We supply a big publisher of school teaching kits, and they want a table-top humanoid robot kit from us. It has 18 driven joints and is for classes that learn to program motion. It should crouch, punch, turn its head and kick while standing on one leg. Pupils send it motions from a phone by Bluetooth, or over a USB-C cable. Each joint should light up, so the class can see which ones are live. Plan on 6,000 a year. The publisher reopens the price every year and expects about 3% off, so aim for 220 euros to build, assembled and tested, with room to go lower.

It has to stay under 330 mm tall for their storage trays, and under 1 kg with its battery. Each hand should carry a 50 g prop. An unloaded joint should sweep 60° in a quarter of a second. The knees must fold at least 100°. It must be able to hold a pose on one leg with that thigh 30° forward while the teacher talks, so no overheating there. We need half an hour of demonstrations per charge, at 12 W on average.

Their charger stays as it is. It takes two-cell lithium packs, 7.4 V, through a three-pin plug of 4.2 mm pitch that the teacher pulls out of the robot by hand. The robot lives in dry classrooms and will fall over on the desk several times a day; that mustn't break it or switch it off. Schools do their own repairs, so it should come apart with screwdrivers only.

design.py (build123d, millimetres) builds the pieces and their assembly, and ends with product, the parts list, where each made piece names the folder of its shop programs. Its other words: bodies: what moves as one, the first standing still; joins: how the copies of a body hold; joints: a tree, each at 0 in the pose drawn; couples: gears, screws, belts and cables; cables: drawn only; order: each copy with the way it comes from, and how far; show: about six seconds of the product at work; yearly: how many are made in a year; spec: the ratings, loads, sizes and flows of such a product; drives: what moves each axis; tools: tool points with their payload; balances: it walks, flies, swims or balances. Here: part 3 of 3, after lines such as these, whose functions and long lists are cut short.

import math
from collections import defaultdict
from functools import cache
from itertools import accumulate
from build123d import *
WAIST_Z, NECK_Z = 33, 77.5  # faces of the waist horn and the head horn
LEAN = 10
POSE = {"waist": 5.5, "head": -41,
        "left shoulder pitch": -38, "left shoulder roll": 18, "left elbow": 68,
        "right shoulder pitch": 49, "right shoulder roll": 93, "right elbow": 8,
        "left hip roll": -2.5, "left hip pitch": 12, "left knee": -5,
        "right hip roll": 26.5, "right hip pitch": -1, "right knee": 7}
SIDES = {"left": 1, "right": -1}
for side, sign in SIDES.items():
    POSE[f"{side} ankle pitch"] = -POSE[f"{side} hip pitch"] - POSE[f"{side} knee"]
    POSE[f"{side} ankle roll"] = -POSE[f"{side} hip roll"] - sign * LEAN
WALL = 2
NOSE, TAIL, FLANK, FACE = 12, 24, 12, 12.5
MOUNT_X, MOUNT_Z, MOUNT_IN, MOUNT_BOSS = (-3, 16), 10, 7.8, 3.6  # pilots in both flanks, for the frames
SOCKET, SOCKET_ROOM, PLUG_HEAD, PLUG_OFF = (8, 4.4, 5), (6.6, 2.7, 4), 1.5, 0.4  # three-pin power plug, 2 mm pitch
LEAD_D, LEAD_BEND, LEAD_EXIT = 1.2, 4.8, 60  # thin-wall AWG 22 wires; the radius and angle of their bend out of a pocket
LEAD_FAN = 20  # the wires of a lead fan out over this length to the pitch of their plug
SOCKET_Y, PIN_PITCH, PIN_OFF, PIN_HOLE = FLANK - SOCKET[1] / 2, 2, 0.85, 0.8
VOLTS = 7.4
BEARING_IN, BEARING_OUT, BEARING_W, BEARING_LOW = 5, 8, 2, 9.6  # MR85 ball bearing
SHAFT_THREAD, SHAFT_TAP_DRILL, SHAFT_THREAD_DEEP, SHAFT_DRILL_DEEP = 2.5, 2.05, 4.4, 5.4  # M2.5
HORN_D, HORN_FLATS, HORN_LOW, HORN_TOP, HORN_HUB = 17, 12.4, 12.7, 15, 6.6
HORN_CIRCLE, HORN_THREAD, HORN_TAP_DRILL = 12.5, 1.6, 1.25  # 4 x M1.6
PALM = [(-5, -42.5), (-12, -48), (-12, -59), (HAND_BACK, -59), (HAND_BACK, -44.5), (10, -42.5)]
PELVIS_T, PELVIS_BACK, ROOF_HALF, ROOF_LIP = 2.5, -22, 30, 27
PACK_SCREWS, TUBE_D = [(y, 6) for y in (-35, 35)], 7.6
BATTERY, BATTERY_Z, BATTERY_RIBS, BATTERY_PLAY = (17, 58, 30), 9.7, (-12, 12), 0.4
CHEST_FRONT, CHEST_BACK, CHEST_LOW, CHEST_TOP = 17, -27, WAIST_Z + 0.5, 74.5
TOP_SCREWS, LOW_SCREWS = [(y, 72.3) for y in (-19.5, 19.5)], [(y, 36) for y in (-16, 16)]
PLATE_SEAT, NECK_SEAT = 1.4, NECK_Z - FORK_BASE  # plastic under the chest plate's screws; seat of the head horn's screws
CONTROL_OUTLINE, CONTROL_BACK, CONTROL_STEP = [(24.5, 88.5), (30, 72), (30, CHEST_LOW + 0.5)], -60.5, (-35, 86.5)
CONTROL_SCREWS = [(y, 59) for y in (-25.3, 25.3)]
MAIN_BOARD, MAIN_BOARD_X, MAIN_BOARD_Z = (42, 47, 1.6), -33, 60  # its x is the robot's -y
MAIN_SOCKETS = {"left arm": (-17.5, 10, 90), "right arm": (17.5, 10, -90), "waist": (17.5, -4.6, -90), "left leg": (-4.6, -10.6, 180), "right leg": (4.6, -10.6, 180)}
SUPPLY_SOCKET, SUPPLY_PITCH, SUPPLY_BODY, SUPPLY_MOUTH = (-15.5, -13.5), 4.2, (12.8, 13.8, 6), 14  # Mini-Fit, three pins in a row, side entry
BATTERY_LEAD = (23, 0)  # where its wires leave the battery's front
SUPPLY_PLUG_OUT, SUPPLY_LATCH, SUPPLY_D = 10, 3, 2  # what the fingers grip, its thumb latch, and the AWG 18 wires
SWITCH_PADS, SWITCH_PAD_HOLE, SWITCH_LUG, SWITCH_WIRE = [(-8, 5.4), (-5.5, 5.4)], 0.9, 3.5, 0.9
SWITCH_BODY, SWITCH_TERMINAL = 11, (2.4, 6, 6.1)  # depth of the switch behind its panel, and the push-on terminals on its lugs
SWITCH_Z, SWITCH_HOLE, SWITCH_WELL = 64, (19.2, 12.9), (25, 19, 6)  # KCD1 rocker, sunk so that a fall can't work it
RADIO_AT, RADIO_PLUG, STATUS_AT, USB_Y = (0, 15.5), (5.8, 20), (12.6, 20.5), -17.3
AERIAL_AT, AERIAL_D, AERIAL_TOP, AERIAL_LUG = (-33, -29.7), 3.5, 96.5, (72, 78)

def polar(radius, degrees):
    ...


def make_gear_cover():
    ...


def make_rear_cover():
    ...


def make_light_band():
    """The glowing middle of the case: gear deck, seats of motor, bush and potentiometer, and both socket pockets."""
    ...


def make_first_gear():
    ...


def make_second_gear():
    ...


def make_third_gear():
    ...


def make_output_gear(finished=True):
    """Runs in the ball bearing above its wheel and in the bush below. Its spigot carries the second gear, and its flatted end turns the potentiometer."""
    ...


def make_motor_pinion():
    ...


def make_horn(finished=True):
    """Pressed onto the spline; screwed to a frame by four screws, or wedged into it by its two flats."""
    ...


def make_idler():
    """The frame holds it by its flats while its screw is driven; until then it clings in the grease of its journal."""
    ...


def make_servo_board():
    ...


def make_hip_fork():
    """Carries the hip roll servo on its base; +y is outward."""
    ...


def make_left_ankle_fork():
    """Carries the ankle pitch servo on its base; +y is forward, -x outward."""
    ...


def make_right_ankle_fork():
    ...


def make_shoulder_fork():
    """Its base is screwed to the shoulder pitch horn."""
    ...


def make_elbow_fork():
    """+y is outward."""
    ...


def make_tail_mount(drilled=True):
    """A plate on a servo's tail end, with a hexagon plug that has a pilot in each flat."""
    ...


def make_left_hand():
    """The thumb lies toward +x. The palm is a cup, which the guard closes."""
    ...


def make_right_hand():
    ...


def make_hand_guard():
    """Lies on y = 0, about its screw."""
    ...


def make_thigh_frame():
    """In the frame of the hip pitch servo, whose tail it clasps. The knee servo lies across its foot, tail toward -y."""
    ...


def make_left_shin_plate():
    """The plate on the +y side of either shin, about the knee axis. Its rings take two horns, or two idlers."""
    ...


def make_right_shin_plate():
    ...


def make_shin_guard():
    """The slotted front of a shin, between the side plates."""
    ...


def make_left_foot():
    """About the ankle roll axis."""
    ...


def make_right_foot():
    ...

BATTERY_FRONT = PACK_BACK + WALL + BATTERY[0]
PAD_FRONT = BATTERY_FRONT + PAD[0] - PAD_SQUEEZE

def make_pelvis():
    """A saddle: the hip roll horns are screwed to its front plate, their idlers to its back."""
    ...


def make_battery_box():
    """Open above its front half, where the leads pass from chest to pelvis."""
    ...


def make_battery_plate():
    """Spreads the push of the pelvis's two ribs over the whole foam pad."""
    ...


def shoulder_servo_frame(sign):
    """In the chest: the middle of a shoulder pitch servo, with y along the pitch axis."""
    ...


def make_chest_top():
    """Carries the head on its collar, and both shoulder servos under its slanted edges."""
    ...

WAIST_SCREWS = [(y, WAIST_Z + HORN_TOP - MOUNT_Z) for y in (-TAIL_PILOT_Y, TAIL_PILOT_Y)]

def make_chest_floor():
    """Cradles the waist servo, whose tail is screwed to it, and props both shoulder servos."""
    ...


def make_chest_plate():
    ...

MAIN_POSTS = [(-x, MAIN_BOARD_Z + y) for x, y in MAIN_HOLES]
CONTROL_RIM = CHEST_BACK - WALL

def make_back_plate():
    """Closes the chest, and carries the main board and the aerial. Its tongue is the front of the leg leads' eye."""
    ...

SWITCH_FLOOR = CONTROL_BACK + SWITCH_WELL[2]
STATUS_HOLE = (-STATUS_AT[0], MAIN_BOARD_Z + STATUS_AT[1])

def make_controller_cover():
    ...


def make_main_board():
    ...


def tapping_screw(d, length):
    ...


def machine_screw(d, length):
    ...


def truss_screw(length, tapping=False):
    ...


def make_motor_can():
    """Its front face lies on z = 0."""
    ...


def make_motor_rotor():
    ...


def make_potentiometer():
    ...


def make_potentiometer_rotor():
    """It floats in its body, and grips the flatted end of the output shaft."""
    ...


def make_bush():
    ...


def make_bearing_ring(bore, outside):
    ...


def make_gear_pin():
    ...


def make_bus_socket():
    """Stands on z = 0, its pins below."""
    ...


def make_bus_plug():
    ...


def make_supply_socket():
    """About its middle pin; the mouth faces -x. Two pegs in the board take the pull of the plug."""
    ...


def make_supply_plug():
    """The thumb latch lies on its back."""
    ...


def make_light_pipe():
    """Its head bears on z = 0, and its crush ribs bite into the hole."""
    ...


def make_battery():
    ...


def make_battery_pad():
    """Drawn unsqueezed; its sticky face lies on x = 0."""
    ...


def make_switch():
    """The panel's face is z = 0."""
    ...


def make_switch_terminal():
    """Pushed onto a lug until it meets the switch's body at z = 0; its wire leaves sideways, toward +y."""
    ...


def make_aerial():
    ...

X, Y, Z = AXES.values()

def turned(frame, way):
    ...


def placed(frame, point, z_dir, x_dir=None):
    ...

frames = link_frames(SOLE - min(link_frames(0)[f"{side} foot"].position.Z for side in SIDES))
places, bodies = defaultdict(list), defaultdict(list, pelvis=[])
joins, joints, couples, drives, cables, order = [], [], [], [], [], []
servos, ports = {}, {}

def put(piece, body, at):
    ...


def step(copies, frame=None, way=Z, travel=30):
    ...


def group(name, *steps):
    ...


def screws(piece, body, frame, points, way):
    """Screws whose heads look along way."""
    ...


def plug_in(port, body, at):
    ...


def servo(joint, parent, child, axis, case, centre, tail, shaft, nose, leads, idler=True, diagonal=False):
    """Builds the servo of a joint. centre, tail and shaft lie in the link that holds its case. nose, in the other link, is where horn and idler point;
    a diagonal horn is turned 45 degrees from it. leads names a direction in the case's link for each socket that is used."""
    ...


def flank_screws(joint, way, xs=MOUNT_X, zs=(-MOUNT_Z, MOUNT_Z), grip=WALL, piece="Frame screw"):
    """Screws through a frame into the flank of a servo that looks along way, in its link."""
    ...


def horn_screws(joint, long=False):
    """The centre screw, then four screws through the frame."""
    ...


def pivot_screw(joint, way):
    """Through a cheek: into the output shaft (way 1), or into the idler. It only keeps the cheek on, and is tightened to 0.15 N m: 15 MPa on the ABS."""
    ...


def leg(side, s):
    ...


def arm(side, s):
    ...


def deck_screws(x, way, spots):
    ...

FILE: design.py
def torso():
    """Builds the whole robot up from the pelvis."""
    pelvis_at, chest_at = frames["pelvis"], frames["chest"]
    pelvis = put("Pelvis", "pelvis", pelvis_at)
    waist = servo("waist", "pelvis", "chest", Z, "chest", (0, 0, WAIST_Z + HORN_TOP), -X, -Z, X, {"in": -Y, "out": Y}, idler=False, diagonal=True)
    head = servo("head", "chest", "head", Z, "head", (0, 0, NECK_Z + HORN_TOP), -X, -Z, X, {"in": -Y}, idler=False, diagonal=True)
    upper, lower = [step(put("Chest top", "chest", chest_at))], []
    for side, s in SIDES.items():
        pitch, at = f"{side} shoulder pitch", shoulder_servo_frame(s)
        up = turned(at, Z)
        unit = servo(pitch, "chest", f"{side} shoulder", -Y, "chest", at.position, -X, turned(at, s * Y), X, {"in": up, "out": -up}, idler=False)
        upper += [step(unit, chest_at, -up), flank_screws(pitch, up, zs=[MOUNT_Z])]
        lower.append(flank_screws(pitch, -up, zs=[-MOUNT_Z]))
    shoulders = group("shoulders", *upper, step(head, chest_at), *horn_screws("head", long=True))

    board_at = placed(chest_at, (MAIN_BOARD_X, 0, MAIN_BOARD_Z), -X, -Y)
    top = board_at * Pos(0, 0, MAIN_BOARD[2])
    board = put("Main board", "chest", board_at)
    sockets, plugs = zip(*(plug_in(port, "chest", top * Pos(x, y) * Rot(0, 0, turn)) for port, (x, y, turn) in MAIN_SOCKETS.items()))
    supply_socket, supply_plug = (put(piece, "chest", top * Pos(*SUPPLY_SOCKET)) for piece in ("Supply socket", "Supply plug"))
    back, aerial = put("Back plate", "chest", chest_at), put("Aerial", "chest", chest_at * Pos(*AERIAL_AT, AERIAL_LUG[0]))
    cover, switch = put("Controller cover", "chest", chest_at), put("Power switch", "chest", placed(chest_at, (SWITCH_FLOOR, 0, SWITCH_Z), -X, -Y))
    terminals = [put("Switch terminal", "chest", placed(chest_at, (SWITCH_FLOOR + SWITCH_BODY, y, SWITCH_Z), -X, -Y)) for y in (SWITCH_LUG, -SWITCH_LUG)]
    pipe = put("Light pipe", "chest", placed(chest_at, (CONTROL_BACK, *STATUS_HOLE), -X))
    # The supply plug holds by its contacts and its latch, the switch by sprung barbs; hook and barbs aren't drawn
    joins.extend([*([socket, board, "solder"] for socket in (*sockets, supply_socket)), [supply_plug, supply_socket, "press"], [aerial, back, "press"],
                  [switch, cover, "snap"], [pipe, cover, "press"], *([terminal, switch, "press"] for terminal in terminals)])
    chest = group("chest", step(put("Chest floor", "chest", chest_at)), step(waist, chest_at), deck_screws(-TAIL - WALL, -1, WAIST_SCREWS),
                  step(shoulders, chest_at, Z, 50), *lower,
                  step(put("Chest plate", "chest", chest_at), chest_at, X), deck_screws(CHEST_FRONT + PLATE_SEAT, 1, TOP_SCREWS + LOW_SCREWS),
                  step(back, chest_at, -X), deck_screws(CONTROL_RIM, -1, TOP_SCREWS + LOW_SCREWS), step(aerial, chest_at),
                  step(group("controller", step(board), step([*sockets, supply_socket], board_at)), board_at),
                  deck_screws(MAIN_BOARD_X - MAIN_BOARD[2], -1, MAIN_POSTS), step(list(plugs), board_at),
                  step(group("controller cover", step(cover), step([switch, pipe], board_at), step(terminals, board_at, -Z, 10)), board_at, Z, 40), deck_screws(MAIN_BOARD_X - WALL, -1, CONTROL_SCREWS))

    steps = [step(pelvis), step(chest, pelvis_at), *horn_screws("waist")]
    for side, s in SIDES.items():
        steps += [step(leg(side, s), pelvis_at, -Z), *horn_screws(f"{side} hip roll"), pivot_screw(f"{side} hip roll", -1)]
    battery = put("Battery", "pelvis", pelvis_at * Pos(BATTERY_FRONT - BATTERY[0] / 2, 0, BATTERY_Z))
    foam = put("Battery pad", "pelvis", pelvis_at * Pos(BATTERY_FRONT, 0, BATTERY_Z))
    plate = put("Battery plate", "pelvis", placed(pelvis_at, (PAD_FRONT, 0, BATTERY_Z), X, Y))
    joins.extend([[foam, battery, "glue"], [plate, foam, "glue"]])
    pack = group("battery pack", step(put("Battery box", "pelvis", pelvis_at)), step(battery, pelvis_at, X, 40), step(foam, pelvis_at, X, 20), step(plate, pelvis_at, X, 20))
    steps += [step(pack, pelvis_at, -X, 40), screws("Frame screw", "pelvis", pelvis_at, [(PELVIS_BACK - WALL, y, z) for y, z in PACK_SCREWS], -X), step(supply_plug, chest_at, Y, 15)]
    for side, s in SIDES.items():
        at = frames[f"{side} shoulder"]
        steps += [step(put("Shoulder fork", f"{side} shoulder", placed(at, (0, 0, 0), -s * Y, -s * Z)), at, s * Y), *horn_screws(f"{side} shoulder pitch", long=True),
                  step(arm(side, s), at, s * Y), *horn_screws(f"{side} shoulder roll"), pivot_screw(f"{side} shoulder roll", -1)]
    order.extend(steps)
    return top


board_top = torso()


# ================================================================ leads
# The way of each bus lead between its plugs: link, point, direction. The leads of the limbs are given for the left side.
LIMB_LEADS = {
    ("arm", "shoulder pitch in"): [
        ("chest", (-45.5, 22.5, 68), (0.1, 0.9, -0.3)), ("chest", (-40.5, 26, 65), (1, 0, 0)), ("chest", (-27, 24.5, 65.5), (0.8, -0.4, -0.1)),
        ("chest", (-18.5, 18.5, 67), (0.7, -0.7, 0.6)), ("chest", (-8, 24.5, 71.5), (0, 1.4, -0.1))],
    ("shoulder roll out", "elbow in"): [
        ("upper arm", (8.5, -18.5, -14), (0.1, -0.4, -0.9)), ("upper arm", (-1.5, -19.5, -31.5), (-0.8, 0, -0.6)), ("upper arm", (-17.5, -15, -39), (-1, 0.4, 0.2)),
        ("upper arm", (-8.5, 10, -41), (0.8, -0.1, 0.1)), ("upper arm", (5.5, 15, -42.5), (0.5, 0.6, -0.5)), ("upper arm", (8.5, 19.5, -48), (0.3, 0.5, -0.9)),
        ("forearm", (-12.5, 21.5, -4), (-0.8, -0.4, -0.3)), ("forearm", (-19, 10.5, -7.5), (0.5, -0.9, -0.2))],
    ("leg", "hip roll in"): [
        ("chest", (-46.5, 4, 44), (0.1, 0, -1)), ("chest", (-40.5, 3, 38.5), (0.9, -0.1, -0.3)), ("chest", (-36, 2.5, 33.5), (0.3, 0, -0.8)),
        ("pelvis", (-33.5, 2, 16), (0.1, 0, -1)), ("pelvis", (-27, 3, 8.5), (1, 0.2, 0)), ("pelvis", (-20.5, 4, 16.5), (0.2, -0.1, 0.9)),
        ("pelvis", (-16.5, 2.5, 24), (0.7, -0.2, 0.7)), ("pelvis", (-1, 7, 28), (0.8, 0.4, -0.4)), ("hip", (6, 7.5, 20), (0.2, 0.2, -1))],
    ("hip roll out", "hip pitch in"): [
        ("hip", (10, 9, -19.5), (0.5, 0.4, -0.6)), ("hip", (12, 15.5, -23), (-0.2, 0.9, -0.2)), ("hip", (-1, 19.5, -20.5), (-0.9, -0.3, 0)),
        ("hip", (-15, 16, -22), (-1, -0.2, -0.3)), ("thigh", (-24, 4.5, -1), (0.3, 0.3, -0.9))],
    ("hip pitch out", "knee in"): [
        ("thigh", (22, 2, -12.5), (0.3, -0.6, -0.7)), ("thigh", (13, -0.5, -23), (-0.8, 0.6, -0.5))],
    ("knee out", "ankle pitch in"): [
        ("shin", (19, 8, -24), (0.8, -0.5, -0.3)), ("shin", (24, -2, -26), (-0.2, -1, -0.1)), ("shin", (8, -10.5, -24.5), (-1, 0.1, 0.2)),
        ("shin", (-8.5, -2.5, -23.5), (-0.5, 0.7, -0.3))],
    ("ankle pitch out", "ankle roll in"): [
        ("ankle", (1.5, -5, -21.5), (-0.3, -0.8, 0.2)), ("ankle", (6, -12, -19), (1.1, -0.1, 0.2)), ("ankle", (12, -3.5, -17.5), (-0.2, 0.9, 0.1))],
}
OTHER_LEADS = {
    ("left shoulder pitch out", "left shoulder roll in"): [
        ("chest", (-14, 44, 32), (-0.9, 0.4, -0.4)), ("chest", (-28, 49.5, 44), (-0.2, 0.3, 0.9)), ("left shoulder", (-22, -14, 10), (0.7, -0.1, 0.7)),
        ("left shoulder", (-2, -13, 20.5), (0.9, 0.4, 0.3)), ("left upper arm", (9.5, 20, 6.5), (-0.2, 0.4, -1))],
    ("right shoulder pitch out", "right shoulder roll in"): [
        ("chest", (-12.5, -46, 27), (-0.7, -0.7, -0.3)), ("chest", (-24, -53, 43), (0.2, -0.4, 0.9)), ("right shoulder", (-22, 10, 10), (0.7, -0.5, 0.4)),
        ("right upper arm", (-8, -17, 9), (0.8, -0.6, -0.3)), ("right upper arm", (3, -21.5, -0.5), (0.5, 0.1, -0.9))],
    ("waist", "waist in"): [
        ("chest", (-47, -22.5, 51.5), (0, -1.1, -0.2)), ("chest", (-42, -27, 50.5), (1.1, 0, 0.3)), ("chest", (-31, -19.5, 51.5), (-0.1, 0.6, -0.1)),
        ("chest", (-27.5, -14, 48), (0.8, 0.1, -0.7)), ("chest", (-23, -16, 40.5), (0.6, -0.5, -0.6))],
    ("waist out", "head in"): [
        ("chest", (10, 15, 39.5), (0.4, -0.4, 0.9)), ("chest", (14, 13, 51), (0.2, 0.1, 1)), ("chest", (8, 7, 65.5), (-0.7, -0.6, 0.3)),
        ("chest", (-3.5, -8.5, 67.5), (-0.5, -0.7, 0.3)), ("chest", (-9.5, -15, 73.5), (-0.5, -0.5, 0.8)), ("head", (-7, -19.5, 85.5), (-0.3, 0.9, 0.3))],
}
SUPPLY_LEAD = [("pelvis", (-29.5, 24, 8.5), (0.1, 0.4, 0.9)), ("pelvis", (-31, 37, 17), (-0.2, 0.9, 0.3)), ("pelvis", (-43, 45, 23), (-0.8, -0.2, 0.2)),
               ("chest", (-52, 44, 36), (0, 0.2, 0.9)), ("chest", (-44.5, 47, 45.5), (1, -0.1, 0.2))]
SWITCH_LOOPS = [  # long enough to lay the cover aside
    [("chest", (-43, 3.5, 76), (-0.7, 0.1, 0.7)), ("chest", (-51, 9, 80), (-0.5, 0.9, 0.1)), ("chest", (-50.5, 19, 77.5), (0.8, 0.4, -0.5)),
     ("chest", (-43, 13.5, 73.5), (0.3, -0.8, -0.4)), ("chest", (-40, 9, 68.5), (0.5, -0.3, -0.8))],
    [("chest", (-43, -3.5, 76), (-0.7, 0.1, 0.7)), ("chest", (-52, 3, 82), (-0.5, 0.9, 0.1)), ("chest", (-50, 15, 82), (1, 0.3, -0.1)),
     ("chest", (-42.5, 10, 78), (0.2, -0.7, -0.6)), ("chest", (-40.5, 6, 69), (0.5, -0.1, -0.9))],
]
AERIAL_LEAD = [("chest", (-35, -25.5, 68), (-0.7, 0.7, 0.1)), ("chest", (-41, -22.5, 75), (-0.3, 0.6, 0.7)), ("chest", (-41.5, -13.5, 77.5), (0.3, 0.9, 0.1))]


def via(link, point, way, sign=1):
    mirrored = lambda v: Vector(*(a * b for a, b in zip(v, (1, sign, 1))))
    return link, (frames[link] * Pos(mirrored(point))).position, turned(frames[link], mirrored(way).normalized())


def wires(route, first_row, last_row, finishes, d):
    """Wires side by side along a route. A row is the step from wire to wire at an end; between the ends they lie close, and the row turns with the route."""
    rows = [first_row.normalized()]
    for (_, _, before), (_, _, way) in zip(route, route[1:]):
        rows.append((rows[-1] - (before + way) * (rows[-1].dot(way) / (1 + before.dot(way)))).normalized())
    last_row *= math.copysign(1, rows[-1].dot(last_row))
    twist = math.degrees(math.atan2(rows[-1].cross(last_row).dot(route[-1][2]), rows[-1].dot(last_row)))
    run = [0, *accumulate((b[1] - a[1]).length for a, b in zip(route, route[1:]))]
    pitch = lambda length: d + 0.1 + max((row.length - d - 0.1) * max(0, 1 - away / LEAD_FAN) for row, away in ((first_row, length), (last_row, run[-1] - length)))
    rows = [row.rotate(Axis((0, 0, 0), way), twist * length / run[-1]) * pitch(length) for row, length, (_, _, way) in zip(rows, run, route)]
    for k, finish in enumerate(finishes):
        aside = k - (len(finishes) - 1) / 2
        cables.append({"d": d, "finish": finish, "through": [[link, tuple(point + row * aside), tuple(way)] for (link, point, way), row in zip(route, rows)]})


def from_plug(port, sign):
    """Out of a plug and, on a servo, out of its pocket; sign -1 runs the other way."""
    link, at = ports[port]
    top = SOCKET[2] + PLUG_HEAD
    back, rise = polar(LEAD_BEND, LEAD_EXIT)
    points = [((0, PLUG_OFF, top), Z)] + ([] if port in MAIN_SOCKETS else [((0, PLUG_OFF + LEAD_BEND - back, top + rise), Z.rotate(Axis.X, -LEAD_EXIT))])
    return [(link, (at * Pos(point)).position, turned(at, way) * sign) for point, way in points][::sign]


def bus_lead(start, end, route):
    wires([*from_plug(start, 1), *route, *from_plug(end, -1)], *(turned(ports[port][1], X * PIN_PITCH) for port in (start, end)), ["black rubber"] * 3, LEAD_D)


def harness():
    for side, s in SIDES.items():
        for (start, end), route in LIMB_LEADS.items():
            bus_lead(f"{side} {start}", f"{side} {end}", [via(link if link in frames else f"{side} {link}", point, way, s) for link, point, way in route])
    for (start, end), route in OTHER_LEADS.items():
        bus_lead(start, end, [via(*stop) for stop in route])

    on_board = lambda x, y, z, way: ("chest", (board_top * Pos(x, y, z)).position, turned(board_top, way))
    supply = [via("pelvis", (BATTERY_FRONT, *BATTERY_LEAD), X), *(via(*stop) for stop in SUPPLY_LEAD),
              on_board(SUPPLY_SOCKET[0] - SUPPLY_MOUTH - SUPPLY_PLUG_OUT, SUPPLY_SOCKET[1], SUPPLY_BODY[2] / 2, X)]
    wires(supply, turned(frames["pelvis"], Y * (SUPPLY_D + 0.1)), turned(board_top, Y * SUPPLY_PITCH), ["black rubber", "white rubber", "red rubber"], SUPPLY_D)
    for (x, y), lug, loop in zip(SWITCH_PADS, (SWITCH_LUG, -SWITCH_LUG), SWITCH_LOOPS):
        wires([via("chest", (SWITCH_FLOOR + 15.5, lug, SWITCH_Z + SWITCH_TERMINAL[1] / 2), Z), *(via(*stop) for stop in loop), on_board(x, y, 0, -Z)], X, X, ["red rubber"], SWITCH_WIRE)
    aerial = [via("chest", (*AERIAL_AT, AERIAL_LUG[0]), -Z), *(via(*stop) for stop in AERIAL_LEAD), on_board(*RADIO_PLUG, 2.6, -X)]
    wires(aerial, X, X, ["black rubber"], 1.1)


harness()

if __name__ == "__main__":
    assembly = Compound(children=[
        *[at * make_pelvis() for at in places["Pelvis"]],  # Pelvis
        *[at * make_battery_box() for at in places["Battery box"]],  # Battery box
        *[at * make_chest_floor() for at in places["Chest floor"]],  # Chest floor
        *[at * make_chest_top() for at in places["Chest top"]],  # Chest top
        *[at * make_chest_plate() for at in places["Chest plate"]],  # Chest plate
        *[at * make_back_plate() for at in places["Back plate"]],  # Back plate
        *[at * make_controller_cover() for at in places["Controller cover"]],  # Controller cover
        *[at * make_shoulder_fork() for at in places["Shoulder fork"]],  # Shoulder fork
        *[at * make_tail_mount() for at in places["Tail mount"]],  # Tail mount
        *[at * make_elbow_fork() for at in places["Elbow fork"]],  # Elbow fork
        *[at * make_left_hand() for at in places["Left hand"]],  # Left hand
        *[at * make_right_hand() for at in places["Right hand"]],  # Right hand
        *[at * make_hand_guard() for at in places["Hand guard"]],  # Hand guard
        *[at * make_hip_fork() for at in places["Hip fork"]],  # Hip fork
        *[at * make_thigh_frame() for at in places["Thigh frame"]],  # Thigh frame
        *[at * make_left_shin_plate() for at in places["Left shin plate"]],  # Left shin plate
        *[at * make_right_shin_plate() for at in places["Right shin plate"]],  # Right shin plate
        *[at * make_shin_guard() for at in places["Shin guard"]],  # Shin guard
        *[at * make_left_ankle_fork() for at in places["Left ankle fork"]],  # Left ankle fork
        *[at * make_right_ankle_fork() for at in places["Right ankle fork"]],  # Right ankle fork
        *[at * make_left_foot() for at in places["Left foot"]],  # Left foot
        *[at * make_right_foot() for at in places["Right foot"]],  # Right foot
        *[at * make_gear_cover() for at in places["Gear cover"]],  # Gear cover
        *[at * make_light_band() for at in places["Light band"]],  # Light band
        *[at * make_rear_cover() for at in places["Rear cover"]],  # Rear cover

        *[at * make_motor_can() for at in places["Motor"]],  # Motor
        *[at * make_motor_rotor() for at in places["Motor rotor"]],  # Motor rotor
        *[at * make_motor_pinion() for at in places["Motor pinion"]],  # Motor pinion
        *[at * make_first_gear() for at in places["First gear"]],  # First gear
        *[at * make_second_gear() for at in places["Second gear"]],  # Second gear
        *[at * make_third_gear() for at in places["Third gear"]],  # Third gear
        *[at * make_output_gear() for at in places["Output gear"]],  # Output gear
        *[at * make_gear_pin() for at in places["Gear pin"]],  # Gear pin
        *[at * make_bearing_ring(BEARING_OUT - 1, BEARING_OUT) for at in places["Bearing outer ring"]],  # Bearing outer ring
        *[at * make_bearing_ring(BEARING_IN, BEARING_OUT - 1.1) for at in places["Bearing inner ring"]],  # Bearing inner ring
        *[at * make_potentiometer() for at in places["Potentiometer"]],  # Potentiometer
        *[at * make_potentiometer_rotor() for at in places["Potentiometer rotor"]],  # Potentiometer rotor
        *[at * make_bush() for at in places["Output bush"]],  # Output bush
        *[at * make_servo_board() for at in places["Servo board"]],  # Servo board
        *[at * make_horn() for at in places["Horn"]],  # Horn
        *[at * make_idler() for at in places["Idler"]],  # Idler
        *[at * make_bus_socket() for at in places["Bus socket"]],  # Bus socket
        *[at * make_bus_plug() for at in places["Bus plug"]],  # Bus plug
        *[at * make_main_board() for at in places["Main board"]],  # Main board
        *[at * make_supply_socket() for at in places["Supply socket"]],  # Supply socket
        *[at * make_supply_plug() for at in places["Supply plug"]],  # Supply plug
        *[at * make_battery() for at in places["Battery"]],  # Battery
        *[at * make_battery_pad() for at in places["Battery pad"]],  # Battery pad
        *[at * make_battery_plate() for at in places["Battery plate"]],  # Battery plate
        *[at * make_light_pipe() for at in places["Light pipe"]],  # Light pipe
        *[at * make_switch() for at in places["Power switch"]],  # Power switch
        *[at * make_switch_terminal() for at in places["Switch terminal"]],  # Switch terminal
        *[at * make_aerial() for at in places["Aerial"]],  # Aerial
        *[at * tapping_screw(1.6, 20) for at in places["Case screw"]],  # Case screw
        *[at * tapping_screw(2, 6) for at in places["Frame screw"]],  # Frame screw
        *[at * tapping_screw(2, 10) for at in places["Long frame screw"]],  # Long frame screw
        *[at * truss_screw(6, tapping=True) for at in places["Idler screw"]],  # Idler screw
        *[at * machine_screw(HORN_THREAD, 3) for at in places["Horn screw, locking patch"]],  # Horn screw, locking patch
        *[at * machine_screw(HORN_THREAD, 5) for at in places["Long horn screw, locking patch"]],  # Long horn screw, locking patch
        *[at * truss_screw(4) for at in places["Shaft screw, locking patch"]],  # Shaft screw, locking patch
        *[at * truss_screw(5) for at in places["Pivot screw, locking patch"]],  # Pivot screw, locking patch
    ])


def made(material, finish, *names):
    return {name: {"folder": name.lower().replace(" ", "_"), "material": material, "finish": finish} for name in names}


def bought(what, finish, material, grams):
    return {"bought": what, "finish": finish, "material": material, "grams": grams}


def truss(what, length, pitch, finish):
    thread = {"male": True, "d": SHAFT_THREAD, "pitch": pitch, "from": [0, 0, 0], "to": [0, 0, -length]}
    return {**bought(f"cross-recessed truss head {what} x {length}", finish, "steel", 0.35), "threads": [thread]}


def pose(seconds, *limbs, **torso):
    return {"move": {joint: angle - POSE[joint] for angles in (*limbs, torso) for joint, angle in angles.items()}, "seconds": seconds}


def stance(side, roll, pitch, knee, edge=0):
    """The angles of a leg whose sole stays level, or is rolled onto its inner edge."""
    return {f"{side} hip roll": roll, f"{side} hip pitch": pitch, f"{side} knee": knee, f"{side} ankle pitch": -pitch - knee,
            f"{side} ankle roll": edge - roll - SIDES[side] * LEAN}


def arm_pose(side, pitch, roll, elbow):
    return {f"{side} shoulder pitch": pitch, f"{side} shoulder roll": roll, f"{side} elbow": elbow}


CROUCH = stance("left", 7, -2.5, 33) | stance("right", 18.5, -27.5, 70)
LUNGE = stance("left", 17.5, 7, 20, edge=24) | stance("right", 4.5, -30, 84)

MOTOR = "coreless DC motor 12 x 12 mm, 7.4 V, 13000 rpm, 3.6 mN m and 0.75 A at stall, knurled 1 mm shaft"
POTENTIOMETER = "hollow-shaft rotary position potentiometer 5 kOhm, 330 degrees, for a 2.5 mm flatted shaft"
BEARING = "ball bearing MR85, 5 x 8 x 2"

product = {
    "name": "Servo kit, 18 axes",
    "yearly": 6000,
    "pieces": {
        **made("ABS", "#222226 plastic", "Pelvis", "Battery box", "Chest floor", "Chest top", "Chest plate", "Back plate", "Controller cover", "Shoulder fork",
               "Tail mount", "Elbow fork", "Left hand", "Right hand", "Hand guard", "Hip fork", "Thigh frame", "Left shin plate", "Right shin plate", "Shin guard",
               "Left ankle fork", "Right ankle fork", "Left foot", "Right foot"),
        **made("PA6-GF30", "#151517 plastic", "Gear cover", "Rear cover"),
        **made("PC", "#2e9bff plastic", "Light band"),  # milky, and blue only while its LEDs are lit
        **made("acetal (POM)", "black plastic", "Idler"),
        **made("ABS", "black plastic", "Battery plate"),
        **made("case-hardening steel 16MnCr5", "steel", "First gear", "Second gear", "Third gear", "Output gear"),
        **made("brass C360", "brass", "Motor pinion"),
        **made("aluminium A380", "black paint", "Horn"),
        **made("FR4", "green plastic", "Servo board", "Main board"),
        "Motor": bought(MOTOR, "zinc steel", "steel", 4.5),
        "Motor rotor": bought(MOTOR, "copper", "copper", 1.2),
        "Potentiometer": bought(POTENTIOMETER, "black plastic", "PBT-GF30", 0.3),
        "Potentiometer rotor": bought(POTENTIOMETER, "white plastic", "acetal (POM)", 0.1),
        "Output bush": bought("plain bearing, oil-filled sintered bronze bush 2.5 x 5 x 4", "bronze", "sintered bronze", 0.4),
        "Bearing outer ring": bought(BEARING, "steel", "bearing steel 100Cr6", 0.2),
        "Bearing inner ring": bought(BEARING, "steel", "bearing steel 100Cr6", 0.2),
        "Gear pin": {"bought": "ISO2338 1.5x10"},
        "Bus socket": bought("wire-to-board power connector, upright header with 3 terminals, 2 mm pitch, 4 A", "white plastic", "PA6", 0.2),
        "Bus plug": bought("keyed plug connector with 3 crimp terminals for AWG 22, 2 mm pitch, 4 A", "white plastic", "PA6", 0.15),
        "Supply socket": bought("wire-to-board connector Mini-Fit Plus, side-entry header with 3 terminals and 2 pegs, 4.2 mm pitch, 13 A", "white plastic", "PA6", 1.5),
        "Supply plug": bought("keyed plug connector Mini-Fit Plus with thumb latch and 3 crimp terminals, 4.2 mm pitch, 13 A", "white plastic", "PA6", 1.5),
        "Battery": bought("lithium polymer battery 2S 7.4 V 1.2 Ah 20C with 15 A protection and balancing board and thermistor", "black plastic", "lithium polymer", 62),
        "Battery pad": bought("EVA foam pad 32 x 14 x 3, self-adhesive on both sides", "black rubber", "foam", 0.1),
        "Power switch": {"bought": "SWITCH rocker"},  # KCD1; it carries only the gate current of the main board's switching transistor
        "Switch terminal": bought("push-on flag receptacle, crimp terminal for a 4.8 x 0.8 mm tab", "brass", "brass", 0.4),
        "Light pipe": bought("press-in light pipe 3 x 24 with crush ribs", "clear", "PC", 0.2),
        "Aerial": bought("2.4 GHz rod aerial with U.FL lead", "black plastic", "TPE", 1),
        "Case screw": {"bought": "TAPPING 1.6x20", "finish": "blackened steel"},
        "Frame screw": {"bought": "TAPPING 2x6", "finish": "zinc steel"},
        "Long frame screw": {"bought": "TAPPING 2x10", "finish": "zinc steel"},
        "Idler screw": truss("tapping screw 2.5", 6, -0.9, "zinc steel"),
        # A nylon patch locks the machine screws, since liquid thread lock cracks ABS.
        "Horn screw, locking patch": {"bought": "ISO7045 M1.6x3", "finish": "zinc steel"},
        "Long horn screw, locking patch": {"bought": "ISO7045 M1.6x5", "finish": "zinc steel"},
        "Shaft screw, locking patch": truss("screw M2.5", 4, 0.45, "blackened steel"),
        "Pivot screw, locking patch": truss("screw M2.5", 5, 0.45, "zinc steel"),
    },
    "bodies": bodies,
    "joins": joins,
    "joints": joints,
    "couples": couples,
    "drives": drives,
    "tools": [{"on": f"{side.capitalize()} hand-1", "at": tuple((frames[f"{side} forearm"] * Pos(0, 0, PALM[2][1])).position), "payload_kg": 0.05} for side in SIDES],
    "balances": True,
    # Supply rails:
    #   7.4 V bus (6 to 8.4 V), 11.7 A with all 18 motors at their limit: battery (24 A, protected at 15 A), supply plug (13 A), 12 A fuse,
    #     and the transistor that the power switch works. Then a resettable fuse for each chain, under its 4 A plugs and AWG 22 wires:
    #     each leg 3.2 A on 3.5 A, each arm 1.9 A on 2 A, waist and head 1.3 A on 1.5 A.
    #   3.3 V, 0.2 A: regulator on the main board, for the Bluetooth controller, the bus buffer, the status lamp and the buzzer.
    #     Below 6.6 V on the bus the controller starts no new motion, and calls for the charger with lamp and buzzer.
    #   3.3 V, 15 mA in each servo: its own regulator, for its controller, potentiometer, thermistor and LEDs.
    # The battery is charged through its own plug, pulled out at the left side, by the kit's charger, which isn't drawn.
    # Programs come in by Bluetooth, or by the USB-C socket at the right side.
    # Each motor hangs on the bridge of its servo board by a red and a black wire. The bridge measures its current and chops it at 0.63 A,
    #   which gives the peak torque; rated torque takes 0.26 A and 0.66 W. From that current and a thermistor beside the can
    #   the servo works out the winding's temperature, and backs off at 100 C.
    # Each potentiometer is soldered into that board. There are no brakes or fans; the power switch cuts all drives.
    # Bus leads carry supply, ground and data in five chains:
    #   each arm socket: shoulder pitch, shoulder roll, elbow
    #   each leg socket: hip roll, hip pitch, knee, ankle pitch, ankle roll
    #   waist socket: waist, head
    "cables": cables,
    "order": order,
    "show": [
        {"light": True, "seconds": 0.3},
        pose(0.9, CROUCH, arm_pose("left", 25, 25, 85), arm_pose("right", 25, 40, 85), waist=0, head=0),
        pose(0.6, arm_pose("left", 50, 105, 5), arm_pose("right", 0, 55, 85), waist=-20, head=55),
        pose(1, LUNGE, arm_pose("left", 80, 15, 45), arm_pose("right", 0, 100, 0), waist=10, head=0),
        pose(0.8, stance("left", 8, -45, 100), stance("right", 5, -22, 55)),
        pose(0.6, stance("left", 8, -60, 15), stance("right", 5, -28, 55)),
        pose(0.9, LUNGE, stance("left", 16, -20, 70)),
        pose(0.6, LUNGE),
        pose(0.7, CROUCH),
        pose(0.8, POSE),
    ],
    "spec": {"grams": 900, "volts": VOLTS, "watts": 12, "run_hours": 0.5},
}
